**Background**

Children of about one to four who stay in hospital, or are nursed at home, need a bed they cannot leave unaided but which gives a carer full access. We need a wheeled hospital child cot with a sprung or open mattress support and two long sides that can be lowered. Nurses move it between rooms and wipe it down with disinfectant every day.

**Goals**

- Take a standard mattress, 1250 x 620 x 100 mm.
- Mattress support 550 to 700 mm above the floor.
- Raised side: top at least 550 mm above the support. Lowered side: top no more than 50 mm above the mattress.
- One carer lowers a side alone. It must take two different actions, so that neither a child nor a knock can free it. Raising the side locks it again unaided.
- One person can push the cot, and park it by foot.

**Constraints**

- Within 900 mm width at all times, wheels and moving sides included, for doors and narrow bays.
- Whole cot at most 42 kg; the part of a side that is lifted at most 6 kg.
- Loads, each without lasting damage:
  - 1000 N spread over the support by the mattress;
  - 500 N down anywhere on the top edge of a raised side or an end;
  - 250 N outward anywhere on a raised side's top edge, with the cot held from tipping;
  - 200 N lengthwise at any one wheel, as at a door sill.
- No open tube ends or pockets that hold dirt; surfaces must stand daily wiping.
- 600 cots a year, built in batches. Works cost no more than EUR 400 each.

---

## What the numbers ask for

A side must stand 550 mm above the support when up, and within 150 mm of it when down (mattress 100, plus 50). That is at least 400 mm of travel. The lowered side also has to stay clear of the floor, so the support belongs in the upper part of its height range. I put the top of the mesh at 631 mm and give the side 470 mm of travel.

The hardest load is 500 N at the very end of a raised top rail. It pulls the side down and also tilts it.

## Getting a side out of the way

| Choice | Taken | Weighed against it | Why the other loses |
|---|---|---|---|
| Side's motion | slides straight down | hinged at the support, swings out | a side 550 mm high, hinged about 330 mm from the centreline, reaches 880 mm; the limit is 450 |
| Guides | round rods outside the posts | slots in the posts | slots hold dirt and weaken the posts |
| Lock | one, in the middle | one at each end | both hands would be on locks 1.3 m apart, with none to hold the side |
| Lock type | pawl with a lip under a catch | spring pin in a hole | pulling an unloaded pin frees the side in one action |
| Infill | one bent tube with six uprights | six straight bars | straight bars need 12 holes and 12 welds; the bent tube needs 2 holes and 7 welds |
| Frame material | painted steel | stainless tube | stainless costs several times more per kilogram, against the EUR 400 |

The rods stand 36 mm outside the post axes. The side's bars are then 650 mm apart inside, which leaves 15 mm beside the mattress.

A side lifted at one end must not jam. Its bushes are 610 mm apart in height and the hand is up to 650 mm off centre, so it jams only if friction exceeds 610 / (2 x 650) = 0.47. Acetal on chromed steel stays well below that.

## Bars that suit both the ends and the sides

The gaps between uprights must stay within 60 mm (EN 50637; EN 716 allows 65 mm). Six uprights in an end and fifteen in a side, at a pitch of 82 mm, would leave 62 to 69 mm. An end therefore has seven and a side 17, which leaves (1288 - 17 x 16) / 18 = 56 mm on average and nowhere more than 58 mm between straight lengths. Between two bends and a rail it is 72 x 72 / 88 = 59 mm. That leaves 1 mm for the welding jigs, so the gaps of the first cots are to be gauged.

One serpentine with six uprights, at a pitch of 72 mm, serves six places per cot, with one bending program. Straight bars make up the rest, one in an end and five in a side. The serpentine's bend radius is 36 mm on 16 mm tube. An even number of uprights lets both its ends finish in the lower tube.

The wall is 1 mm. A 1.5 mm wall would add 1.6 kg to a side, taking it to 7.4 kg, and about 4.6 kg to the cot, taking it past the 42 kg.

The top rail is 25 x 1.2 mm tube. With 250 N outward at mid-span it sees 250 x 1300 / 4 = 81 N m, or 174 MPa on the 468 mm³ left at the centre bar's hole.

## A lock that must be unloaded first

A catch on the tail of the side's centre bar rests on a pawl under the long rail. The load acts 20 mm from the pivot, in the direction that shuts the pawl against a stop screw, so the spring carries none of it.

A lip 3 mm high stands beside the catch. Pressing the lever alone only pushes the lip against the catch, which a slot in the bracket holds in line. The carer lifts the side by at least 15 mm (its stop is at 16.6 mm), then presses the lever through 32 degrees. The lift exceeds the lip's height because the lip's far corner rises as it swings.

On the way up, the catch pushes the pawl aside by its ramp, and the pawl springs back about 2 mm before the stop.

The spring gives about 0.4 N m shut and 1.1 N m open. At the middle of the grip, about 60 mm from the pivot, that is 7 to 18 N.

## The mesh and what carries it

Seventeen cross wires share 1000 N, 59 N each over 574 mm. With free ends that is 59 x 574 / 8 = 4.2 N m. A 6 mm wire bears 200 MPa; a 5 mm wire would bear 345 MPa, hardly below the 355 MPa yield. The long wires are 5 mm.

A long rail carries half the mattress load and, at its middle, the latched side: 75 + 166 = 241 N m, about 115 MPa in 40 x 20 x 2 mm tube.

## Corners that come apart

A fully welded cot would be awkward to coat and handle. The rails instead slide over solid tongues on the end frames, with one M8 bolt from below at each corner. A tongue reaches 61 mm into its rail. The sill load gives 200 N x 612 mm = 122 N m, about 4.1 kN on the bolt at its shorter lever of 30 mm. There is no low brace, so these corners take nearly all lengthwise racking.

## Materials and processes for 600 a year

| Pieces | Material | Process and what it asks |
|---|---|---|
| Posts, rails, bars, stubs | S355 tube | saw, cope, drill in jigs; vents in closed hollows |
| Serpentines | S355 tube | draw bending; one radius, long straights |
| Mesh | S355 wire | resistance welding; wires cross in two layers |
| Tongues | S355 | saw, mill, tap; room for paint in the rail |
| Latch bracket | S355 plate, 4.76 mm | laser cut, welded on, painted |
| Latch lever | S355 plate, 6.35 mm | laser cut, zinc plated; flat, so one piece serves both sides |
| Catch | duplex stainless 2205, 6.35 mm | laser cut; left bare where the pawl rubs |
| Guide rods | C45, 12 mm | tapped, chromed |
| Bushes | acetal | injection moulded; draft |
| Buffers | natural rubber | compression moulded |
| Pivot bush, spring arbor | brass; S355 | turned; sawn tube |
| Latch springs | 301 stainless wire | coiled, one of each hand |

Welded frames are powder coated before any plastic goes in. Only the two small moulded pieces need moulds; there are 4800 bushes and 2400 buffers a year.

Castors, grips, tube plugs, fasteners and silicone are bought. Two of the four 80 mm castors have a brake pedal, and these stand diagonally. Each castor is rated at 70 kg; the cot with 1000 N on it puts about 35 kg on each, or (39 + 102) / 2 = 70.5 kg on each of two if an uneven floor rocks it on to a diagonal, and 500 N on a corner of the empty cot puts about 65 kg on one. The diagonal case is just over the rating, and both loads at once would exceed it further, so stronger castors must be chosen before release.

## Building it up

1. Weld and coat the ends, platform and sides.
2. Fit plugs and castors to the ends, slide the ends into the platform and bolt the corners. Fill the long rails' ends with neutral-cure silicone, up to the posts 4 mm away, and smooth it.
3. Set the buffers on the lower stubs.
4. Snap the bushes into the sides and fit their plugs. Hold each side in place, drop its rods in from above and screw them down from below.
5. With the side held clear, bolt on the lever, stop screw, arbor and spring, and grease them.

## Against the brief

- **Mattress:** met; 15 mm free at each side, 10 mm at each end between the posts.
- **Support height:** met, 631 mm.
- **Side height:** met. Raised, 607 mm above the platform's highest edge; lowered, about 42 mm above the mattress.
- **Two actions, relocking:** met by the geometry. The 15 mm lift is long and the lever light; the lip, not the spring, is the guard. One carer alone: not shown. The bottom rail comes down past the hand on the lever, so a safe way to lower the side must be worked out together with the damper.
- **Pushing and parking:** to be tested.
- **Width:** met; 720 mm over the frame, 796 mm with both brake pedals turned outward.
- **Mass:** to be weighed with the dampers and the stronger castors on. As drawn, the estimate is about 39 kg for the cot and 5.85 kg for a side, so a side can carry at most 0.15 kg of its damper; the frame must carry the rest.
- **1000 N on the support:** met, 200 MPa against a yield of 355 MPa, which also holds for the tubes below. The mesh has no cross bearer between its end rails and is not for a kneeling adult.
- **500 N on the top edge:** an end is met, 500 x 564 / 4 = 71 N m or 138 MPa in its top tube. A raised side hangs on its catch. At the rail's end, the slot may push the catch sideways with up to 510 N. That gives about 175 MPa in the neck, plus 75 MPa from the vertical load, above the 205 MPa proof stress of annealed 304, which could take a small set. The catch is therefore of duplex stainless 2205, dearer but with a proof stress of 450 MPa against these 250 MPa; the side is still to be tested.
- **250 N outward:** the top rail bears it, 174 MPa; the end frames, which pass it down to the floor, are to be tested. Standing free, an empty cot tips at about 80 N; its stability in use has yet to be worked out.
- **200 N at a wheel:** the post bears it, 200 N x 597 mm on 912 mm³ or 131 MPa, or 169 MPa with 900 N on the trailing wheel as well; the corner joint is to be tested.
- **Cleaning:** missed at the slits of the bushes in the sides' rails; the bushes need a fixing without slits, still to be worked out. The rods also leave thin gaps in their 12.3 mm holes, open into the hollow upper stubs; these must be sealed. The long rails' four ends would stay open above the tongues, a gap 6 mm high, so they are filled with silicone after bolting. The end rails vent into the long rails, as a 5 mm vent under each would stay open to dirt. The other tube ends are closed and the frames coated; wear under disinfectant, the silicone's too, is to be tested.
- **Cost:** not costed; a sum to set against the EUR 400 is due before release. The shared serpentine, stock tube and plate, painted steel and bought castors serve it.

The sides have two more weak spots. Nothing balances or brakes a side: let go, it falls with 27 J on to 5 mm of rubber. Each side needs a damper to slow its fall, to be sized within the 6 kg and 42 kg limits. And it locks at one height only.

The model below still has the bushes with slits, unsealed rod holes and 70 kg castors, and no damper. All hold up its release: the damper and castors for safety, the bushes and rod holes because a ward must be able to wipe the cot clean.

design.py (build123d, millimetres) builds the pieces and their assembly, and ends with product, the parts list, where each made piece names the folder of its shop programs. Its other words: bodies: what moves as one, the first standing still; joins: how the copies of a body hold; joints: a tree, each at 0 in the pose drawn; stops: copies that meet at the end of a range; rolls: how it runs on the floor; springs: their two ends; order: each copy with the way it comes from, and how far; show: about six seconds of the product at work; along: threaded on before the wire is fixed; carries: the load of its use; yearly: how many are made in a year; spec: the ratings, loads, sizes and flows of such a product.

FILE: design.py
"""Hospital child cot: two welded ends, a mesh platform, two latched drop sides, four castors."""
from math import acos, degrees, radians, sqrt, tan

from build123d import *


# End frames
POST_X, POST_Y = 650, 297  # 650 clear between the bars of the sides
POST_D, POST_WALL = 30, 1.5
CASTOR_H, POST_TOP = 102, 1305
RAIL_D, RAIL_WALL = 25, 1.2  # cross tubes and side rails
RAIL_SPAN = 610  # upper to lower, ends and sides alike
CROSS_Z = 664
CROSS_END = POST_Y - 9
STUB_D, STUB_WALL, STUB_FROM, STUB_TO = 20, 1.5, 11.5, 57
STUB_LOW_Z, STUB_HIGH_Z = 121, 1286
VENT_D = 5  # vents of the closed tubes
TONGUE_W, TONGUE_H, TONGUE_R, TONGUE_FROM, TONGUE_TO = 14, 30, 1.5, 13, 80  # passes the seam in the rail's raw bore
TONGUE_LEAD = 3
BOLT_D, BOLT_HOLE, BOLT_AT = 8, 10, 50
BOLT_LENGTH, BOLT_TAP, BOLT_CORE, BOLT_DRILL = 16, 15, 6.8, 20

# Infill
BAR_D, BAR_WALL, BAR_HOLE = 16, 1, 16.27  # 41/64 in drill
BAR_PITCH, UPRIGHTS = 72, 6  # one serpentine for sides and ends
STRAIGHT_PITCH = 73  # from the serpentine to a straight bar, and between straight bars
BAR_END = 6  # from the axis of the rail that it enters
SERPENTINE_HALF = (UPRIGHTS - 1) * BAR_PITCH / 2
CROWN = (RAIL_D + BAR_D + BAR_PITCH) / 2  # from a rail's axis to the centre of the bend that touches it
SERPENTINE_X = SERPENTINE_HALF + STRAIGHT_PITCH
OUTER_BARS = [SERPENTINE_X + SERPENTINE_HALF + i * STRAIGHT_PITCH for i in (1, 2)]
END_SERPENTINE_Y = -STRAIGHT_PITCH / 2  # makes room for the end's one straight bar
END_BAR_Y = END_SERPENTINE_Y + SERPENTINE_HALF + STRAIGHT_PITCH
CENTRE_WALL, CENTRE_TAIL = 1.5, 57

# Guides
ROD_D, ROD_OUT, ROD_HOLE, ROD_CHAMFER = 12, 36, 12.3, 1
SCREW_D, SEAT_BORE, SCREW_TAP, SCREW_CORE, SCREW_DRILL = 6, 7, 12, 5, 16
SEAT_H, SEAT_Z = 8, STUB_LOW_Z - STUB_D / 2 - 1
ROD_LENGTH = 1177  # drops in through the upper stub and ends just under its top
SIDE_HALF = POST_X + 22
BUSH_HOLE, BUSH_D, BUSH_BORE, BUSH_FLANGE_D, BUSH_FLANGE, BUSH_GRIP = 16, 15.8, 12.7, 22, 1.5, RAIL_D + 0.6
BUSH_BARB, BUSH_NOSE, BUSH_SLIT, BUSH_SLIT_DEPTH, BUSH_DRAFT, BUSH_SADDLE = 0.6, 2.5, 2, 14, 0.27, 4
BUFFER_D, BUFFER_BORE, BUFFER_T, BUFFER_SADDLE = 24, 11.6, 5, 5  # 70 Shore A
SIDE_DOWN = STUB_LOW_Z + (STUB_D + RAIL_D) / 2 + BUFFER_T + BUSH_FLANGE  # the buffer lifts the lowered side off the stubs
STROKE = 470
SIDE_UP = SIDE_DOWN + STROKE

# Platform
FRAME_Z = 595  # underside
LONG_W, LONG_H, LONG_WALL, BOX_R = 20, 40, 2, 3
LONG_HALF = POST_X - 19
END_W, END_H, END_WALL, END_X = 35, 25, 1.5, POST_X - 37
INNER_HALF = POST_Y - LONG_W / 2
WIRE_D, CROSS_D = 5, 6
SET_DOWN = 0.04  # the wires are drawn barely sunk into each other at the welds
LONG_WIRE_Z = FRAME_Z + END_H + WIRE_D / 2
CROSS_WIRE_Z = LONG_WIRE_Z + (WIRE_D + CROSS_D) / 2 - SET_DOWN
CROSS_WIRES, CROSS_PITCH = 17, 72
LONG_WIRES, LONG_PITCH, LONG_WIRE_HALF = 11, 53, 626
END_WIRE_X, END_WIRE_R, END_WIRE_LEG = 624, 32, 12

# Latch: a sprung pawl under a catch on the centre bar; its plates hang in the open below the long rail
# Bracket, lever and spring are drawn about the pivot: x along the cot, y up, z outward from the middle of the long rail
PIVOT_X, PIVOT_Z, SWING = -20, 548, 32
PLATE_T, BRACKET_T, HUB_R, HUB_HOLE, LEVER_R = 6.35, 4.76, 10, 10, 2
NECK_W, HEAD_W, NECK_FROM, NECK_TO, CATCH_LENGTH = 6, 14, 23, 41, 49  # lengths from the centre bar's axis; it stands out of the bar's tail
SLOT_W, SLOT_FROM, SLOT_TO, MOUTH, PRONG_W = 7.5, 18, 43, (5, 8), 9
SEAT_Y, LIP_X, LIP_W, LIP_H, KNEE, HEEL = 20, 24.5, 6, 3, (18, 1), -19
STOP_R, STOP_ANGLE, STOP_HEAD, STOP_LENGTH, NOTCH_R, HORN_R = 22, 95, 10, 25, 16, 35
STOP_AT = Vector(STOP_R, 0).rotate(Axis.Z, STOP_ANGLE)
OVERTRAVEL = SLOT_TO - SEAT_Y - PLATE_T
LIFT = OVERTRAVEL - 1
SCREW_HOLE, PIVOT_LENGTH = 6.4, 45
COLLAR_D, COLLAR_T, JOURNAL_D, JOURNAL, ARBOR_D, ARBOR_LENGTH = 16, 1.5, 9.9, 7.2, 13, 18
LEVER_OUT = BRACKET_T / 2 + COLLAR_T + JOURNAL / 2
SPRING_WIRE, COIL_R, COIL_PITCH, COILS, PRELOAD = 2.4, 8.5, 2.5, 5, 20  # 0.4 N m at home, 1.05 N m open
SPRING_LEG, SPRING_OUT, HOOK_X, HOOK_R, HOOK_LENGTH = 24, -5, -15, 4.8, 10
COIL_FROM = STOP_ANGLE + degrees(acos((COIL_R + (SCREW_D + SPRING_WIRE) / 2) / STOP_R))  # this leg bears on the stop screw
COIL_TO = degrees(acos(COIL_R / HOOK_X)) + 360 * COILS  # this one is hooked under the lever's heel
HOOK_LEG = sqrt(HOOK_X ** 2 - COIL_R ** 2) - HOOK_R
TANG = Pos(-20, 28) * Rot(0, 0, 9)  # where the grip begins, and its droop
TANG_W, TANG_LENGTH, TANG_ROOT = 12, 74, 2.5
BARBS, BARB_PITCH, BARB_DEPTH, BARB_LENGTH = 3, 20, 0.8, 6
GRIP_LENGTH, GRIP_W, GRIP_END_W, GRIP_T = 78, 21, 18, 13
GRIP_TIGHT = 0.8

# Bought tube plugs, whose soft ribs take up the scatter of a raw bore: the tube's diameter and wall, the dome's height, the plug's length
CAPS = {"post": (POST_D, POST_WALL, 14, 24), "rail": (RAIL_D, RAIL_WALL, 8, 13.5),
        "stub": (STUB_D, STUB_WALL, 6, 14), "bar": (BAR_D, CENTRE_WALL, 4, 14)}
CAP_RIM = 1.5
CAP_WALL, CAP_CROWN, CAP_RIBS, CAP_RIB_H, CAP_TIGHT, DRAFT = 3, 3, 3, 0.9, 0.6, 1

# Castors
WHEEL_D, WHEEL_W, HUB_D, AXLE_D, TRAIL, SWIVEL = 80, 24, 62, 8, 32, -8
FORK_W, FORK_T, FORK_TOP, KINGPIN_D = 34, 2, 94, 10
SLEEVE_H = 50
PEDAL_AT, PEDAL_SWING, PEDAL_PIN, SHOE_R = (50, 87), 20, 5, 3

WASHER_T = 1.6
UP = (Align.CENTER, Align.CENTER, Align.MIN)
DOWN = (Align.CENTER, Align.CENTER, Align.MAX)


def tube(plane, d, wall, start, end):
    """Round tube, or rod if it has no wall, along the plane's normal."""
    with BuildPart() as part:
        with BuildSketch(plane.offset(start)):
            Circle(d / 2)
            if wall:
                Circle(d / 2 - wall, mode=Mode.SUBTRACT)
        extrude(amount=end - start)
    return part.part


def box_tube(plane, w, h, wall, half):
    with BuildPart() as part:
        with BuildSketch(plane):
            RectangleRounded(w, h, BOX_R)
            RectangleRounded(w - 2 * wall, h - 2 * wall, BOX_R - wall, mode=Mode.SUBTRACT)
        extrude(amount=half, both=True)
    return part.part


def make_post():
    with BuildPart() as part:
        add(tube(Plane.XY, POST_D, POST_WALL, CASTOR_H, POST_TOP))
        with Locations(*[Plane.ZX.shift_origin((0, 0, z)) for z in (CROSS_Z, CROSS_Z + RAIL_SPAN)]):
            Cylinder(VENT_D / 2, POST_D, align=UP, mode=Mode.SUBTRACT)
    return part.part


def make_cross_tube(holes):
    with BuildPart() as part:
        add(tube(Plane.ZX, RAIL_D, RAIL_WALL, -CROSS_END, CROSS_END))
        with Locations((0, -POST_Y), (0, POST_Y)):
            Hole(POST_D / 2)
        with Locations(*[(0, y) for y in holes]):
            Cylinder(BAR_HOLE / 2, RAIL_D, align=UP, mode=Mode.SUBTRACT)
    return part.part


def make_upper_cross_tube():
    return make_cross_tube([END_BAR_Y])


def make_lower_cross_tube():
    return make_cross_tube([END_SERPENTINE_Y - SERPENTINE_HALF, END_SERPENTINE_Y + SERPENTINE_HALF, END_BAR_Y])


def make_stub():
    """Coped to the post, and drilled through for the rod."""
    with BuildPart() as part:
        add(tube(Plane.ZX, STUB_D, STUB_WALL, STUB_FROM, STUB_TO))
        Hole(POST_D / 2)
        with Locations((0, ROD_OUT)):
            Hole(ROD_HOLE / 2)
    return part.part


def make_rod_seat():
    """Welded into the underside of a lower stub; the screw draws the rod down on it."""
    return tube(Plane.XY, ROD_D, (ROD_D - SEAT_BORE) / 2, 0, SEAT_H)


def drill_point(d):
    return d / 2 / tan(radians(59))


def tapped_hole(d, length, core, depth):
    with BuildPart() as part:
        Cylinder(d / 2, length, align=UP)
        Cylinder(core / 2, depth, align=UP)
        with Locations((0, 0, depth)):
            Cone(core / 2, 0, drill_point(core), align=UP)
    return part.part


def make_tongue():
    """Coped to the post; the long rail slides over it and is bolted from below."""
    with BuildPart() as part:
        with BuildSketch(Plane.YZ.offset(TONGUE_FROM)):
            with Locations((0, TONGUE_H / 2)):
                RectangleRounded(TONGUE_W, TONGUE_H, TONGUE_R)
        extrude(amount=TONGUE_TO - TONGUE_FROM)
        with Locations(*[Pos(TONGUE_TO, s * TONGUE_W / 2) * Rot(0, 0, 45) for s in (-1, 1)]):
            Box(sqrt(2) * TONGUE_LEAD, sqrt(2) * TONGUE_LEAD, TONGUE_H, align=UP, mode=Mode.SUBTRACT)
        Hole(POST_D / 2)
        with Locations((BOLT_AT, 0)):
            add(tapped_hole(BOLT_D, BOLT_TAP, BOLT_CORE, BOLT_DRILL), mode=Mode.SUBTRACT)
    return part.part


def make_serpentine():
    xs = [i * BAR_PITCH - SERPENTINE_HALF for i in range(UPRIGHTS)]
    levels = [BAR_END] + [CROWN if i % 2 else RAIL_SPAN - CROWN for i in range(UPRIGHTS - 1)] + [BAR_END]
    with BuildPart() as part:
        with BuildLine(Plane.XZ):
            for i, x in enumerate(xs):
                Line((x, levels[i]), (x, levels[i + 1]))
                if x < xs[-1]:
                    JernArc((x, levels[i + 1]), (0, -1 if i % 2 else 1), BAR_PITCH / 2, 180 if i % 2 else -180)
        with BuildSketch(Plane.XY.offset(BAR_END)):
            with Locations((xs[0], 0)):
                Circle(BAR_D / 2)
                Circle(BAR_D / 2 - BAR_WALL, mode=Mode.SUBTRACT)
        sweep()
    return part.part


TOP_HOLES = sorted([0] + [s * x for s in (-1, 1) for x in OUTER_BARS])
BOTTOM_HOLES = sorted(TOP_HOLES + [s * SERPENTINE_X + e * SERPENTINE_HALF for s in (-1, 1) for e in (-1, 1)])


def make_side_rail(holes):
    with BuildPart() as part:
        add(tube(Plane.YZ, RAIL_D, RAIL_WALL, -SIDE_HALF, SIDE_HALF))
        with Locations((-POST_X, 0), (POST_X, 0)):
            Hole(BUSH_HOLE / 2)
        with Locations(*[(x, 0) for x in holes]):
            Cylinder(BAR_HOLE / 2, RAIL_D, align=UP, mode=Mode.SUBTRACT)
    return part.part


def make_top_rail():
    return make_side_rail(TOP_HOLES)


def make_bottom_rail():
    with BuildPart() as part:
        add(make_side_rail(BOTTOM_HOLES))
        Hole(BAR_HOLE / 2)
    return part.part


def make_outer_bar():
    return tube(Plane.XY, BAR_D, BAR_WALL, BAR_END, RAIL_SPAN - BAR_END)


def make_centre_bar():
    return tube(Plane.XY, BAR_D, CENTRE_WALL, -CENTRE_TAIL, RAIL_SPAN - BAR_END)


def make_guide_rod():
    with BuildPart() as part:
        Cylinder(ROD_D / 2, ROD_LENGTH, align=UP)
        chamfer(part.edges().filter_by(GeomType.CIRCLE), ROD_CHAMFER)
        add(tapped_hole(SCREW_D, SCREW_TAP, SCREW_CORE, SCREW_DRILL), mode=Mode.SUBTRACT)
    return part.part


def bush_slits():
    """A drafted cross that frees the four fingers of a bush."""
    root, length = BUSH_SLIT / 2, 3 * BUSH_SLIT_DEPTH
    mouth = root + length * tan(radians(DRAFT))
    with BuildPart() as part:
        for angle in (45, 135):
            with BuildSketch(Plane.XZ.rotated((0, 0, angle))):
                with Locations((0, BUSH_GRIP + BUSH_NOSE - BUSH_SLIT_DEPTH)):
                    Polygon((-root, 0), (root, 0), (mouth, length), (-mouth, length), align=None)
            extrude(amount=BUSH_FLANGE_D / 2, both=True)
    return part.part


def make_bush():
    """Snaps through a side rail, which lies in the saddle of its flange; two whole barbs lie on the rail's crown."""
    r, top = BUSH_D / 2, BUSH_GRIP
    with BuildPart() as part:
        with Locations((0, 0, -BUSH_FLANGE)):
            Cylinder(BUSH_FLANGE_D / 2, BUSH_FLANGE + BUSH_SADDLE, align=UP)
        with Locations(Plane.YZ.shift_origin((0, 0, RAIL_D / 2))):
            Hole(RAIL_D / 2)
        with BuildSketch(Plane.XZ):
            Polygon((0, 0), (r, 0), (r, top), (BUSH_HOLE / 2 + BUSH_BARB, top), (r - 0.2, top + BUSH_NOSE), (0, top + BUSH_NOSE), align=None)
        revolve(axis=Axis.Z)
        with Locations((0, 0, -BUSH_FLANGE)):
            Cone(BUSH_BORE / 2, BUSH_BORE / 2 + BUSH_DRAFT, BUSH_FLANGE + top + BUSH_NOSE, align=UP, mode=Mode.SUBTRACT)
        add(bush_slits(), mode=Mode.SUBTRACT)
    return part.part


def make_buffer():
    """Grips the rod and sits astride the lower stub, whose crown is at z = 0."""
    with BuildPart() as part:
        add(tube(Plane.XY, BUFFER_D, (BUFFER_D - BUFFER_BORE) / 2, -BUFFER_SADDLE, BUFFER_T))
        with Locations(Plane.ZX.shift_origin((0, 0, -STUB_D / 2))):
            Hole(STUB_D / 2)
    return part.part


def make_long_rail():
    with BuildPart() as part:
        add(box_tube(Plane.YZ, LONG_W, LONG_H, LONG_WALL, LONG_HALF))
        with Locations((BOLT_AT - POST_X, 0), (POST_X - BOLT_AT, 0)):
            Cylinder(BOLT_HOLE / 2, LONG_H, align=DOWN, mode=Mode.SUBTRACT)
        with Locations(*[Plane.XZ.shift_origin((x, 0, VENT_D - LONG_H / 2)) for x in (-END_X, END_X)]):  # the end rails vent and drain here
            Cylinder(VENT_D / 2, LONG_W, align=UP, mode=Mode.SUBTRACT)
    return part.part


def make_end_rail():
    return box_tube(Plane.ZX, END_H, END_W, END_WALL, INNER_HALF)


def make_long_wire():
    return tube(Plane.YZ, WIRE_D, 0, -LONG_WIRE_HALF, LONG_WIRE_HALF)


def make_cross_wire():
    return tube(Plane.ZX, CROSS_D, 0, -INNER_HALF, INNER_HALF)


def make_end_wire():
    """Rounds off the end of the mesh."""
    x, y = -END_WIRE_R - END_WIRE_LEG, INNER_HALF - CROSS_D / 2
    with BuildPart() as part:
        with BuildLine():
            FilletPolyline((x, -y), (0, -y), (0, y), (x, y), radius=END_WIRE_R)
        with BuildSketch(Plane.YZ.offset(x)):
            with Locations((-y, 0)):
                Circle(CROSS_D / 2)
        sweep()
    return part.part


def make_catch():
    """Coped to the centre bar. Its neck rests on the pawl, well inside the bottom rail's path, and its head stands behind the bracket."""
    neck, head = NECK_W / 2, HEAD_W / 2
    with BuildPart() as part:
        with BuildSketch() as plan:
            Polygon((0, 0), (0, -CATCH_LENGTH), (head, -CATCH_LENGTH), (head, neck - head - NECK_TO), (neck, -NECK_TO), (neck, -NECK_FROM),
                    (head, -NECK_FROM / 2), (head, 0), align=None)
            mirror(about=Plane.YZ)
            fillet(plan.vertices().filter_by_position(Axis.Y, -CATCH_LENGTH, -1), LEVER_R)
            Circle(BAR_D / 2, mode=Mode.SUBTRACT)
        extrude(amount=PLATE_T)
    return part.part


def make_latch_bracket():
    """Its slot centres the catch, keeps the side from being pulled outward, and ends the lift."""
    left, right, top = -PIVOT_X - SLOT_W / 2, -PIVOT_X + SLOT_W / 2, FRAME_Z - PIVOT_Z
    tip = SLOT_FROM - MOUTH[1]
    with BuildPart() as part:
        with BuildSketch() as plate:
            Polygon((-HUB_R, 0), (HUB_R, 0), (left, SLOT_FROM), (left, SLOT_TO), (right, SLOT_TO), (right, SLOT_FROM), (right + MOUTH[0], tip),
                    (right + PRONG_W, tip), (right + PRONG_W, top), (-HUB_R, top), align=None)
            fillet(plate.vertices().filter_by_position(Axis.Y, tip, SLOT_FROM), LEVER_R)
            Circle(HUB_R)
            with Locations((0, 0), STOP_AT):
                Circle(SCREW_HOLE / 2, mode=Mode.SUBTRACT)
        extrude(amount=BRACKET_T / 2, both=True)
    return part.part


def make_latch_lever():
    """The rising catch turns the pawl aside by its ramp and drops behind the lip; the stop screw's head stands in the notch."""
    def tang(x, y):
        return (TANG * Pos(x, y * TANG_W / 2)).position

    pawl = [(0.6 * HUB_R, -0.8 * HUB_R), KNEE, (LIP_X + LIP_W, SEAT_Y + LIP_H), (LIP_X, SEAT_Y + LIP_H), (LIP_X, SEAT_Y)]
    floor = Vector(NOTCH_R, -STOP_HEAD / 2).rotate(Axis.Z, STOP_ANGLE - SWING)
    notch = [(floor.X + (SEAT_Y - floor.Y) / tan(radians(STOP_ANGLE - SWING)), SEAT_Y), floor,
             *[Vector(r, STOP_HEAD / 2).rotate(Axis.Z, STOP_ANGLE) for r in (NOTCH_R, HORN_R)]]
    handle = [tang(0, 1), tang(-TANG_LENGTH, 1), tang(-TANG_LENGTH, -1), tang(TANG_ROOT, -1), (HEEL, SPRING_WIRE / 2), (0, SPRING_WIRE / 2)]
    with BuildPart() as part:
        with BuildSketch() as plate:
            Polygon(*pawl, *notch, *handle, align=None)
            Circle(HUB_R)
            fillet([v for v in plate.vertices() if v.X < floor.X + 1 and v.Y > 0], LEVER_R)
            for s in (-1, 1):
                with Locations(*[TANG * Pos(-BARB_PITCH * (i + 1), s * TANG_W / 2) for i in range(BARBS)]):
                    Polygon(*[(0, 0), (0, -s * BARB_DEPTH), (BARB_LENGTH, 0)][::s], align=None, mode=Mode.SUBTRACT)
        extrude(amount=PLATE_T / 2, both=True)
        Hole(HUB_HOLE / 2)
    return part.part


def make_pivot_bush():
    """Clamped to the bracket by the pivot screw; the lever turns on its journal."""
    with BuildPart() as part:
        Cylinder(COLLAR_D / 2, COLLAR_T, align=UP)
        Cylinder(JOURNAL_D / 2, COLLAR_T + JOURNAL, align=UP)
        Hole(SCREW_HOLE / 2)
    return part.part


def make_spring_arbor():
    return tube(Plane.XY, ARBOR_D, (ARBOR_D - SEAT_BORE) / 2, 0, ARBOR_LENGTH)


def spring_path():
    """From the fixed leg's tip round the coil to the tip of the hook."""
    height, up = COIL_PITCH * (COIL_TO - COIL_FROM) / 360, Vector(0, 0, 1)
    first, last = [Vector(0, 1).rotate(Axis.Z, angle) for angle in (COIL_FROM, COIL_TO)]
    coil = Pos(0, 0, SPRING_OUT - height) * Rot(0, 0, COIL_FROM) * Helix(COIL_PITCH, height, COIL_R)
    knee = coil @ 1 + last * (HOOK_LEG + HOOK_R)
    hook = FilletPolyline(coil @ 1, knee, knee + up * (HOOK_R + HOOK_LENGTH), radius=HOOK_R)
    return Wire([Line(coil @ 0 - first * SPRING_LEG, coil @ 0), coil, *hook.edges()])


def make_near_spring():
    """A torsion spring that the opening lever winds tighter."""
    path = spring_path()
    with BuildPart() as part:
        with BuildSketch(Plane(path @ 0, z_dir=path % 0)):
            Circle(SPRING_WIRE / 2)
        sweep(path=path)
    return part.part


def make_far_spring():
    return mirror(make_near_spring(), Plane.XY)

def make_grip():
    """A bought soft sleeve, stretched over the barbed edges of the tang."""
    half = GRIP_END_W / 2
    with BuildPart() as part:
        with BuildSketch() as outline:
            with BuildLine():
                ThreePointArc((0, half), (-GRIP_LENGTH / 2, GRIP_W / 2), (-GRIP_LENGTH, half))
                Polyline((0, half), (0, 0), (-GRIP_LENGTH, 0), (-GRIP_LENGTH, half))
            make_face()
            mirror(about=Plane.XZ)
            fillet(outline.vertices().group_by(Axis.X)[0], 6)
        extrude(amount=GRIP_T / 2, both=True)
        fillet([e for e in part.edges().filter_by(Plane.XY) if e.center().X < -1], 4)
        Box(TANG_LENGTH, TANG_W - GRIP_TIGHT, PLATE_T, align=(Align.MAX, Align.CENTER, Align.CENTER), mode=Mode.SUBTRACT)
    return part.part


def make_cap(kind):
    """A hollow dome on a ribbed plug; z = 0 is the tube's end."""
    d, wall, dome, plug = CAPS[kind]
    crest, pitch = d / 2 - wall + CAP_TIGHT, plug / CAP_RIBS
    root, crown = crest - CAP_RIB_H, dome - CAP_CROWN
    bore = root - CAP_WALL
    haunch = (bore - plug * tan(radians(DRAFT)), max(0, crown - bore + 1))
    ribs = [(r, -(i + at) * pitch) for i in range(CAP_RIBS) for r, at in ((root, 0), (root, 0.15), (crest, 0.2), (crest, 0.8))]
    with BuildPart() as part:
        with BuildSketch(Plane.XZ):
            with BuildLine():
                TangentArc((0, dome), (d / 2, CAP_RIM), tangent=(1, 0))
                Polyline((d / 2, CAP_RIM), (d / 2, 0), *ribs, (root, -plug), (bore, -plug), haunch)
                TangentArc((0, crown), haunch, tangent=(1, 0))
                Line((0, crown), (0, dome))
            make_face()
        revolve(axis=Axis.Z)
    return part.part


def make_post_cap():
    return make_cap("post")


def make_rail_cap():
    return make_cap("rail")


def make_stub_cap():
    return make_cap("stub")


def make_bar_cap():
    return make_cap("bar")

# Bought castors, about the swivel axis on the floor; the wheel trails toward +x
def make_castor_stem():
    with BuildPart() as part:
        with Locations((0, 0, FORK_TOP)):
            Cylinder(19, 5, align=UP)
            fillet(part.edges().sort_by(Axis.Z)[-1], 1.5)
            add(make_hexagon(POST_D, CASTOR_H - FORK_TOP))  # a spanner here swells the sleeve
        with Locations((0, 0, FORK_TOP - FORK_T - 0.1)):
            Cylinder(KINGPIN_D / 2, 20 + SLEEVE_H, align=UP)
            Cylinder(11, 3, align=DOWN)
        with Locations((0, 0, CASTOR_H + SLEEVE_H)):  # the expander's nut
            Cylinder(12, 6, align=UP)
    return part.part


def make_castor_sleeve():
    d = POST_D - 2 * POST_WALL + 0.4
    return tube(Plane.XY, d, (d - KINGPIN_D) / 2, CASTOR_H, CASTOR_H + SLEEVE_H)


def make_castor_fork(braked):
    axle, half = (TRAIL, WHEEL_D / 2), FORK_W / 2
    with BuildPart() as part:
        with BuildSketch(Plane.XZ) as cheek:
            Polygon((-half, FORK_TOP), (-half, 76), (TRAIL - 3, 26), (TRAIL + 9, 32), (TRAIL + 7, FORK_TOP), align=None)
            fillet(cheek.vertices().sort_by(Axis.Y)[:3], 8)
            if braked:
                Polygon((TRAIL, FORK_TOP), (TRAIL, 76), (PEDAL_AT[0] + 9, 76), (PEDAL_AT[0] + 9, 86), (PEDAL_AT[0], FORK_TOP), align=None)
        extrude(amount=half, both=True)
        with BuildSketch() as plan:
            with Locations((50, 0)):
                SlotCenterToCenter(100, FORK_W)
        extrude(amount=FORK_TOP, mode=Mode.INTERSECT)
        extrude(offset(plan.sketch, -FORK_T, mode=Mode.PRIVATE), amount=FORK_TOP - FORK_T, mode=Mode.SUBTRACT)
        if braked:
            with Locations((TRAIL + 7, 0, FORK_TOP)):
                Box(30, FORK_W - 2 * FORK_T, 10, align=(Align.MIN, Align.CENTER, Align.CENTER), mode=Mode.SUBTRACT)
        Hole(KINGPIN_D / 2 + 0.1)
        with BuildSketch(Plane.XZ):
            with Locations(axle):
                Circle(AXLE_D / 2)
            if braked:
                with Locations(PEDAL_AT):
                    Circle(PEDAL_PIN / 2)
        extrude(amount=half + 1.5, both=True)
        with Locations(Plane.XZ.shift_origin((TRAIL, 0, WHEEL_D / 2))):  # the axle is a hollow rivet
            Hole(AXLE_D / 4)
    return part.part


def make_castor_wheel():
    boss = FORK_W / 2 - FORK_T - 0.3
    with BuildPart() as part:
        with BuildSketch():
            Polygon((AXLE_D / 2 + 0.1, 0), (HUB_D / 2, 0), (HUB_D / 2, WHEEL_W / 2), (HUB_D / 2 - 3, WHEEL_W / 2), (HUB_D / 2 - 3, WHEEL_W / 2 - 2),
                    (HUB_D / 2 - 5, WHEEL_W / 2 - 2), (HUB_D / 2 - 5, WHEEL_W / 2), (9, boss), (AXLE_D / 2 + 0.1, boss), align=None)
            mirror(about=Plane.XZ)
        revolve(axis=Axis.Y)
    return part.part


def make_castor_tyre():
    with BuildPart() as part:
        add(tube(Plane.ZX, WHEEL_D, (WHEEL_D - HUB_D) / 2, -WHEEL_W / 2, WHEEL_W / 2))
        fillet(part.edges().filter_by(GeomType.CIRCLE).group_by(SortBy.RADIUS)[-1], 8)
    return part.part


def make_castor_pedal():
    """About its pivot; trodden down, the shoe meets the tyre."""
    shoe = Vector(TRAIL, WHEEL_D / 2) + Vector(WHEEL_D / 2 + SHOE_R, 0).rotate(Axis.Z, 50) - Vector(PEDAL_AT)
    shoe = shoe.rotate(Axis.Z, PEDAL_SWING)
    with BuildPart() as part:
        with BuildSketch(Plane.XZ) as side:
            Polygon((-7, -4), (shoe.X, shoe.Y), (50, -1), (50, 4), (18, 12), (-5, 11), align=None)
            fillet(side.vertices(), 2)
            with Locations(shoe):
                Circle(SHOE_R)
            Circle(PEDAL_PIN / 2 + 0.1, mode=Mode.SUBTRACT)
        extrude(amount=FORK_W / 2 - FORK_T - 0.3, both=True)
    return part.part


# Standard parts
def make_hexagon(across, height):
    with BuildPart() as part:
        with BuildSketch():
            RegularPolygon(across / 2, 6, major_radius=False)
        extrude(amount=height)
    return part.part


def make_corner_bolt():  # ISO 4017 M8 x 16
    with BuildPart() as part:
        add(make_hexagon(13, 5.3))
        Cylinder(BOLT_D / 2, BOLT_LENGTH, align=DOWN)
    return part.part


def make_button_screw(length):  # ISO 7380 M6
    with BuildPart() as part:
        Cylinder(5.25, 3.3, align=UP)
        fillet(part.edges().sort_by(Axis.Z)[-1], 2.8)
        Cylinder(SCREW_D / 2, length, align=DOWN)
        with Locations((0, 0, 1.3)):
            add(make_hexagon(4, 2), mode=Mode.SUBTRACT)
    return part.part


def make_stop_screw():  # ISO 4762 M6 x 25
    with BuildPart() as part:
        Cylinder(STOP_HEAD / 2, SCREW_D, align=UP)
        Cylinder(SCREW_D / 2, STOP_LENGTH, align=DOWN)
        with Locations((0, 0, 2.7)):
            add(make_hexagon(5, 3.3), mode=Mode.SUBTRACT)
    return part.part


def make_locknut():  # ISO 7040 M6
    with BuildPart() as part:
        add(make_hexagon(10, 5.2))
        Cylinder(4.7, 7, align=UP)
        Hole(SCREW_D / 2)
    return part.part


def make_corner_washer():  # ISO 7089 M8
    return tube(Plane.XY, 16, 3.8, 0, WASHER_T)


def make_pivot_washer():  # ISO 7093 M6
    return tube(Plane.XY, 18, 5.8, 0, WASHER_T)


# Places; s is -1 for the near side and 1 for the far side
SIDES = {-1: "near", 1: "far"}
SIDE_Z = {-1: SIDE_DOWN, 1: SIDE_UP}
CORNERS = [(e, s) for e in (-1, 1) for s in SIDES]
FREE, BRAKED = [c for c in CORNERS if c[0] != c[1]], [c for c in CORNERS if c[0] == c[1]]
FLIP, TO_Y = Rot(180, 0, 0), Rot(-90, 0, 0)


def outward(s, x=0, z=0):
    return Pos(x, s * POST_Y, z) * Rot(0, 0, 90 - 90 * s)


def corner(e, s, z=0):
    return outward(s, e * POST_X, z)


def side(s, x=0, z=0):
    return outward(s, x, SIDE_Z[s] + z) * Pos(0, ROD_OUT)


def latch(s, out=0):
    """The latch's plates lie the same way round on both sides."""
    return Pos(PIVOT_X, s * (POST_Y + out), PIVOT_Z) * Rot(90, 0, 0)


def bolted(s, out, at=(0, 0)):
    """On the pivot or the stop, with z outward."""
    return latch(s, out) * Pos(at) * Rot(90 + 90 * s, 0, 0)


def castor(e, s):
    return Pos(e * POST_X, s * POST_Y) * Rot(0, 0, SWIVEL)


PIVOT_FRONT, PIVOT_BACK = BRACKET_T / 2 + COLLAR_T + JOURNAL, -BRACKET_T / 2 - ARBOR_LENGTH
AXLE, PEDAL = Pos(TRAIL, 0, WHEEL_D / 2), Pos(PEDAL_AT[0], 0, PEDAL_AT[1])

if __name__ == "__main__":
    post, tongue, serpentine, rod = make_post(), make_tongue(), make_serpentine(), make_guide_rod()
    bush, stub, outer_bar = make_bush(), make_stub(), make_outer_bar()
    long_wire, cross_wire = make_long_wire(), make_cross_wire()
    post_cap, rail_cap, stub_cap = make_post_cap(), make_rail_cap(), make_stub_cap()
    stem, sleeve, wheel, tyre = make_castor_stem(), make_castor_sleeve(), make_castor_wheel(), make_castor_tyre()
    assembly = Compound(children=[
        *[corner(e, s) * Rot(0, 0, 180) * post for e, s in CORNERS],  # Post
        *[Pos(e * POST_X, 0, CROSS_Z + RAIL_SPAN) * Rot(0, 180, 0) * make_upper_cross_tube() for e in (-1, 1)],  # Upper cross tube
        *[Pos(e * POST_X, 0, CROSS_Z) * make_lower_cross_tube() for e in (-1, 1)],  # Lower cross tube
        *[Pos(e * POST_X, END_SERPENTINE_Y, CROSS_Z) * Rot(0, 0, 90) * serpentine for e in (-1, 1)],  # End serpentine
        *[Pos(e * POST_X, END_BAR_Y, CROSS_Z) * outer_bar for e in (-1, 1)],  # End bar
        *[corner(e, s, z) * stub for e, s in CORNERS for z in (STUB_LOW_Z, STUB_HIGH_Z)],  # Stub
        *[corner(e, s, SEAT_Z) * Pos(0, ROD_OUT) * make_rod_seat() for e, s in CORNERS],  # Rod seat
        *[Pos(e * POST_X, s * POST_Y, FRAME_Z + LONG_WALL) * Rot(0, 0, 90 + 90 * e) * tongue for e, s in CORNERS],  # Tongue
        *[corner(e, s, POST_TOP) * post_cap for e, s in CORNERS],  # Post cap
        *[corner(e, s, z) * Pos(0, STUB_TO) * TO_Y * stub_cap for e, s in CORNERS for z in (STUB_LOW_Z, STUB_HIGH_Z)],  # Stub cap
        *[outward(s, 0, FRAME_Z + LONG_H / 2) * make_long_rail() for s in SIDES],  # Long rail
        *[Pos(e * END_X, 0, FRAME_Z + END_H / 2) * make_end_rail() for e in (-1, 1)],  # End rail
        *[Pos(0, 0, LONG_WIRE_Z) * at * long_wire for at in GridLocations(0, LONG_PITCH, 1, LONG_WIRES)],  # Long wire
        *[Pos(0, 0, CROSS_WIRE_Z) * at * cross_wire for at in GridLocations(CROSS_PITCH, 0, CROSS_WIRES, 1)],  # Cross wire
        *[Pos(e * END_WIRE_X, 0, CROSS_WIRE_Z) * Rot(0, 0, 90 - 90 * e) * make_end_wire() for e in (-1, 1)],  # End wire
        *[outward(s, e * (POST_X - BOLT_AT), FRAME_Z - WASHER_T) * make_corner_washer() for e, s in CORNERS],  # Corner washer
        *[outward(s, e * (POST_X - BOLT_AT), FRAME_Z - WASHER_T) * FLIP * make_corner_bolt() for e, s in CORNERS],  # Corner bolt
        *[corner(e, s, SEAT_Z + SEAT_H) * Pos(0, ROD_OUT) * rod for e, s in CORNERS],  # Guide rod
        *[corner(e, s, SEAT_Z) * Pos(0, ROD_OUT) * FLIP * make_button_screw(16) for e, s in CORNERS],  # Rod screw
        *[corner(e, s, STUB_LOW_Z + STUB_D / 2) * Pos(0, ROD_OUT) * make_buffer() for e, s in CORNERS],  # Buffer
        *[side(s) * make_bottom_rail() for s in SIDES],  # Bottom rail
        *[side(s, 0, RAIL_SPAN) * FLIP * make_top_rail() for s in SIDES],  # Top rail
        *[side(s) * make_centre_bar() for s in SIDES],  # Centre bar
        *[side(s, e * x) * outer_bar for x in OUTER_BARS for e, s in CORNERS],  # Outer bar
        *[side(s, e * SERPENTINE_X) * serpentine for e, s in CORNERS],  # Side serpentine
        *[side(s, e * POST_X, -RAIL_D / 2) * bush for e, s in CORNERS],  # Bush
        *[side(s, e * POST_X, RAIL_SPAN + RAIL_D / 2) * FLIP * bush for e, s in CORNERS],  # Bush
        *[side(s, e * SIDE_HALF, z) * Rot(0, 90 * e * s, 0) * rail_cap for z in (0, RAIL_SPAN) for e, s in CORNERS],  # Rail cap
        *[side(s, 0, -CENTRE_TAIL) * FLIP * make_bar_cap() for s in SIDES],  # Bar cap
        *[side(s, 0, PIVOT_Z + SEAT_Y - SIDE_UP) * make_catch() for s in SIDES],  # Catch
        *[latch(s) * make_latch_bracket() for s in SIDES],  # Latch bracket
        *[latch(s, LEVER_OUT) * make_latch_lever() for s in SIDES],  # Latch lever
        *[latch(s, LEVER_OUT) * TANG * make_grip() for s in SIDES],  # Grip
        latch(-1) * make_near_spring(),  # Near spring-1
        latch(1) * make_far_spring(),  # Far spring-1
        *[bolted(s, BRACKET_T / 2) * make_pivot_bush() for s in SIDES],  # Pivot bush
        *[bolted(s, PIVOT_BACK) * make_spring_arbor() for s in SIDES],  # Spring arbor
        *[bolted(s, out) * make_pivot_washer() for out in (PIVOT_FRONT, PIVOT_BACK - WASHER_T) for s in SIDES],  # Pivot washer
        *[bolted(s, PIVOT_FRONT + WASHER_T) * make_button_screw(PIVOT_LENGTH) for s in SIDES],  # Pivot screw
        *[bolted(s, BRACKET_T / 2, STOP_AT) * make_stop_screw() for s in SIDES],  # Stop screw
        *[bolted(s, PIVOT_BACK - WASHER_T) * FLIP * make_locknut() for s in SIDES],  # Locknut
        *[bolted(s, -BRACKET_T / 2, STOP_AT) * FLIP * make_locknut() for s in SIDES],  # Locknut
        *[castor(*c) * stem for c in FREE],  # Castor stem
        *[castor(*c) * sleeve for c in FREE],  # Castor sleeve
        *[castor(*c) * make_castor_fork(False) for c in FREE],  # Castor fork
        *[castor(*c) * AXLE * wheel for c in FREE],  # Castor wheel
        *[castor(*c) * AXLE * tyre for c in FREE],  # Castor tyre
        *[castor(*c) * stem for c in BRAKED],  # Brake castor stem
        *[castor(*c) * sleeve for c in BRAKED],  # Brake castor sleeve
        *[castor(*c) * make_castor_fork(True) for c in BRAKED],  # Brake castor fork
        *[castor(*c) * AXLE * wheel for c in BRAKED],  # Brake castor wheel
        *[castor(*c) * AXLE * tyre for c in BRAKED],  # Brake castor tyre
        *[castor(*c) * PEDAL * make_castor_pedal() for c in BRAKED],  # Brake castor pedal
    ])


def copies(name, *numbers):
    return [f"{name}-{n}" for n in numbers]


def put(what, way=None, travel=None):
    return {"put": what, "from": way, "travel": travel} if way else {"put": what}


def made(name, material, finish, folder=None):
    return {name: {"folder": folder or name.lower().replace(" ", "_"), "material": material, "finish": finish}}


STEEL, MILD, IVORY, ZINC = "structural steel S355", "mild steel S235", "#e9dfc6 paint", "zinc steel"
pieces = {}
for name in ("Post", "Upper cross tube", "Lower cross tube", "Stub", "Rod seat", "Tongue", "Long rail", "End rail", "Long wire", "Cross wire",
             "End wire", "Bottom rail", "Top rail", "Centre bar", "Outer bar", "Latch bracket"):
    pieces |= made(name, STEEL, IVORY)
for name in ("End serpentine", "Side serpentine"):
    pieces |= made(name, STEEL, IVORY, "serpentine")
pieces |= made("End bar", STEEL, IVORY, "outer_bar")  # the sides' straight bar
for name in ("Near spring", "Far spring"):  # wound right and left
    pieces |= made(name, "stainless spring steel 301", "stainless steel")
pieces |= made("Latch lever", STEEL, ZINC) | made("Spring arbor", STEEL, ZINC) | made("Pivot bush", "brass C360", "brass")
pieces |= made("Catch", "duplex stainless steel 2205", "stainless steel")  # left bare where the pawl rubs
pieces |= made("Guide rod", "steel C45", "chrome")  # from cold-drawn bar
pieces |= made("Bush", "acetal (POM)", "#ece6d6 plastic") | made("Buffer", "rubber NR", "#dccaa0 plastic")
for name, standard in {"Corner bolt": "ISO4017 M8x16", "Corner washer": "ISO7089 M8", "Rod screw": "ISO7380 M6x16", "Locknut": "ISO7040 M6",
                       "Pivot screw": f"ISO7380 M6x{PIVOT_LENGTH}", "Stop screw": f"ISO4762 M6x{STOP_LENGTH}"}.items():
    pieces[name] = {"bought": standard, "finish": ZINC}
pieces["Pivot washer"] = {"bought": "large washer ISO 7093 M6", "material": MILD, "finish": ZINC}
pieces["Grip"] = {"bought": f"push-on lever grip for flat bar {TANG_W} x 6", "material": "TPE", "finish": "#b52632 plastic"}
for kind, (d, wall, *_) in CAPS.items():
    pieces[f"{kind.title()} cap"] = {"bought": f"domed ribbed plug for round tube {d} x {wall}", "material": "TPE", "finish": "#353538 plastic"}
CASTOR_PARTS = {"stem": (MILD, "chrome", 130), "sleeve": ("rubber", "black rubber", 20), "fork": (MILD, ZINC, 110),
                "wheel": ("PP", "#a2a5a6 plastic", 45), "tyre": ("TPE", "#5f6264 plastic", 50), "pedal": ("PA6", "#55575a plastic", 20)}
CASTORS = {"Castor": FREE, "Brake castor": BRAKED}
for kind in CASTORS:
    for part, (material, finish, grams) in CASTOR_PARTS.items():
        if part != "pedal" or kind == "Brake castor":
            pieces[f"{kind} {part}"] = {"bought": f"swivel {kind.lower()} 80 x 24, 70 kg, expanding stem for a 27 bore",
                                        "material": material, "finish": finish, "grams": grams}

X, Y, Z = Vector(1, 0, 0), Vector(0, 1, 0), Vector(0, 0, 1)
bodies, joins, joints, stops, springs, wheels, order = {"frame": []}, [], [], [], [], [], []
NUMBER = {c: i for i, c in enumerate(CORNERS, 1)}
LONG, CROSS = copies("Long wire", *range(1, LONG_WIRES + 1)), copies("Cross wire", *range(1, CROSS_WIRES + 1))

# Platform: the mesh is resistance welded as a panel, the long rails are clamped up to it, and all else is MIG welded; then it is coated
joins += [[a, b, "weld"] for a in copies("End rail", 1, 2) for b in copies("Long rail", 1, 2) + LONG]
joins += [[a, b, "weld"] for a in copies("Long rail", 1, 2) + LONG for b in CROSS + copies("End wire", 1, 2)]
joins += [[f"Latch bracket-{n}", f"Long rail-{n}", "weld"] for n in (1, 2)]
order += [{"group": "mesh", "steps": [put(LONG), put(CROSS + copies("End wire", 1, 2), Z, 30)]},
          put(copies("End rail", 1, 2)), put(["@mesh"], Z, 30), put(["Long rail-1"], -Y, 30), put(["Long rail-2"], Y, 30),
          put(copies("Latch bracket", 1, 2), -Z, 30)]

# End frames: MIG welded, coated, capped, set on their castors and bolted to the platform
for n, e in enumerate((-1, 1), 1):
    lower, upper, infill = f"Lower cross tube-{n}", f"Upper cross tube-{n}", [f"End serpentine-{n}", f"End bar-{n}"]
    joins += [[copy, rail, "weld"] for copy in infill for rail in (lower, upper)]
    welding, fitting = [put([lower]), put(infill, Z, 30), put([upper], Z, 30)], []
    for s in SIDES:
        i = NUMBER[e, s]
        stubs, caps = copies("Stub", 2 * i - 1, 2 * i), copies("Stub cap", 2 * i - 1, 2 * i)
        kind = "Castor" if (e, s) in FREE else "Brake castor"
        unit = {part: f"{kind} {part}-{n}" for part in CASTOR_PARTS if f"{kind} {part}" in pieces}
        joins += [[copy, f"Post-{i}", "weld"] for copy in [lower, upper, f"Tongue-{i}", *stubs]] + [[f"Rod seat-{i}", stubs[0], "weld"]]
        joins += [[cap, seat, "press"] for cap, seat in zip(caps + [f"Post cap-{i}"], stubs + [f"Post-{i}"])]
        joins += [[unit["sleeve"], f"Post-{i}", "clamp"]]  # the sleeve is swollen against the bore by its nut
        welding += [put([f"Post-{i}"], s * Y, 30), put(stubs, s * Y, 30), put([f"Rod seat-{i}"], -Z, 20), put([f"Tongue-{i}"], -e * X, 30)]
        fitting += [put(caps, s * Y, 30), put([f"Post cap-{i}"], Z, 40), put(list(unit.values()), -Z, 80)]
        axis = (Rot(0, 0, SWIVEL) * Pos(Y)).position
        bodies |= {f"swivel {i}": [unit["fork"]], f"wheel {i}": [unit["wheel"], unit["tyre"]]}
        joints += [{"name": f"swivel {i}", "type": "hinge", "on": "frame", "moves": f"swivel {i}", "at": [e * POST_X, s * POST_Y, FORK_TOP], "axis": Z},
                   {"name": f"wheel {i}", "type": "hinge", "on": f"swivel {i}", "moves": f"wheel {i}", "at": (castor(e, s) * AXLE).position, "axis": axis}]
        wheels += [[f"wheel {i}", unit["tyre"]]]
        if "pedal" in unit:
            bodies[f"brake {i}"] = [unit["pedal"]]
            joints += [{"name": f"brake {i}", "type": "hinge", "on": f"swivel {i}", "moves": f"brake {i}", "at": (castor(e, s) * PEDAL).position,
                        "axis": axis, "range": [0, PEDAL_SWING], "holds_by": [unit["pedal"], unit["fork"]]}]
            stops += [{"joint": f"brake {i}", "at": PEDAL_SWING, "between": [unit["pedal"], unit["tyre"]]}]
    order += [{"group": f"end {n}", "steps": welding + fitting}, put([f"@end {n}"], e * X, 100)]
order += [put(copies("Corner washer", 1, 2, 3, 4), -Z, 20), put(copies("Corner bolt", 1, 2, 3, 4), -Z, 30)]  # with threadlocker; then silicone fills the long rails' ends
order += [put(copies("Buffer", 1, 2, 3, 4), Z, 20)]
joins += [[f"Buffer-{i}", f"Guide rod-{i}", "press"] for i in NUMBER.values()]

# Drop sides: MIG welded, coated, bushed, capped and threaded on their rods; the screws go in with threadlocker
for n, (s, name) in enumerate(SIDES.items(), 1):
    bottom, top, centre = f"Bottom rail-{n}", f"Top rail-{n}", f"Centre bar-{n}"
    infill = [centre] + copies("Outer bar", n, n + 2, n + 4, n + 6) + copies("Side serpentine", n, n + 2)
    joins += [[copy, rail, "weld"] for copy in infill for rail in (bottom, top)] + [[f"Catch-{n}", centre, "weld"], [f"Bar cap-{n}", centre, "press"]]
    steps = [put([bottom]), put(infill, Z, 90), put([top], Z, 30), put([f"Catch-{n}"], -s * Y, 20), put([f"Bar cap-{n}"], -Z, 20)]
    for rail, k, way in ((bottom, n, -Z), (top, n + 4, Z)):
        joins += [[copy, rail, "snap"] for copy in copies("Bush", k, k + 2)] + [[copy, rail, "press"] for copy in copies("Rail cap", k, k + 2)]
        steps += [put(copies("Bush", k, k + 2), way, 40), put([f"Rail cap-{k}"], -X, 20), put([f"Rail cap-{k + 2}"], X, 20)]
    bodies[f"{name} side"] = [copy for step in steps for copy in step["put"]]
    order += [{"group": f"{name} side", "steps": steps}, {"put": [f"@{name} side"], "path": [-s * 30 * Z, 100 * s * Y]}]
order += [put(copies("Guide rod", 1, 2, 3, 4), Z, ROD_LENGTH + 30), put(copies("Rod screw", 1, 2, 3, 4), -Z, 30)]

# Latches: bolted on with the side held clear, and greased at pivot, ramp and spring
tips = [spring_path() @ end for end in (0, 1)]
for n, (s, name) in enumerate(SIDES.items(), 1):
    lever, catch, stop, spring = f"Latch lever-{n}", f"Catch-{n}", f"Stop screw-{n}", f"{name.title()} spring-1"
    down, up = SIDE_DOWN - SIDE_Z[s], SIDE_UP - SIDE_Z[s]
    bodies[f"{name} lever"] = [lever, f"Grip-{n}"]
    joins += [[f"Grip-{n}", lever, "press"]]
    joints += [{"name": f"{name} lever", "type": "hinge", "on": "frame", "moves": f"{name} lever", "at": latch(s, LEVER_OUT).position, "axis": -Y,
                "range": [0, SWING], "after": {f"{name} side": up + LIFT}},  # the lip blocks the lever until the side is lifted
               {"name": f"{name} side", "type": "slide", "on": "frame", "moves": f"{name} side", "at": side(s).position, "axis": Z,
                "range": [down, up + OVERTRAVEL], "after": {f"{name} lever": SWING},
                "holds_by": "hand"}]  # by hand on its way; raised, its catch rests on the pawl
    stops += [{"joint": f"{name} lever", "at": at, "between": [lever, stop]} for at in (0, SWING)]
    stops += [{"joint": f"{name} side", "at": down, "between": [f"Bush-{n}", f"Buffer-{n}"]},
              {"joint": f"{name} side", "at": up + OVERTRAVEL, "between": [catch, f"Latch bracket-{n}"]}]
    fixed, moving = [(latch(s, tip.Z) * Pos(tip.X, tip.Y)).position for tip in tips]
    springs += [{"copy": spring, "from": ["frame", fixed], "to": [f"{name} lever", moving]}]
    order += [{"group": f"{name} handle", "steps": [put([lever]), put([f"Grip-{n}"], (latch(s) * TANG).x_axis.direction * -1, 90),
                                                    put([f"Pivot bush-{n}"], -s * Y, 20)]},
              put([f"@{name} handle"], -Z, 60), put([f"Pivot washer-{n}"], s * Y, 40), put([f"Pivot screw-{n}", stop], s * Y, 60),
              put([f"Locknut-{n + 2}", f"Spring arbor-{n}"], -s * Y, 40), put([spring], -s * Y, 50),
              put([f"Pivot washer-{n + 2}"], -s * Y, 20), put([f"Locknut-{n}"], -s * Y, 20)]

product = {
    "name": "Hospital child cot with two drop sides", "yearly": 600, "pieces": pieces,
    "bodies": bodies, "joins": joins, "joints": joints, "stops": stops, "springs": springs, "order": order,
    "rolls": {"along": (Rot(0, 0, SWIVEL) * Pos(X)).position, "wheels": wheels},
    "carries": [{"on": CROSS, "newtons": 1000}, {"on": ["Top rail-2"], "newtons": 500}],
    "spec": {"size": [1400, 700, 1300], "grams": 39000,
             "loads": [{"joint": "far lever", "newtons": 200}, {"on": "Top rail-2", "newtons": 250, "way": [0, 1, 0]},
                       {"on": "Bottom rail-2", "newtons": 250, "way": [0, 1, 0]}]},
    "show": [{"move": {"near side": STROKE - 35}, "seconds": 1.3}, {"move": {"near side": STROKE - 5, "near lever": SWING}, "seconds": 0.3},
             {"move": {"near side": STROKE + LIFT}, "seconds": 0.2}, {"move": {"near lever": 0}, "seconds": 0.2},
             {"move": {"near side": STROKE}, "seconds": 0.2},
             {"move": {"roll": 250}, "seconds": 1.2}, {"move": {"brake 1": PEDAL_SWING, "brake 4": PEDAL_SWING}, "seconds": 0.3},
             {"move": {"far side": LIFT}, "seconds": 0.3}, {"move": {"far lever": SWING}, "seconds": 0.4},
             {"move": {"far side": -5}, "seconds": 0.2}, {"move": {"far side": -35, "far lever": 0}, "seconds": 0.3},
             {"move": {"far side": -STROKE}, "seconds": 1.3}],
}
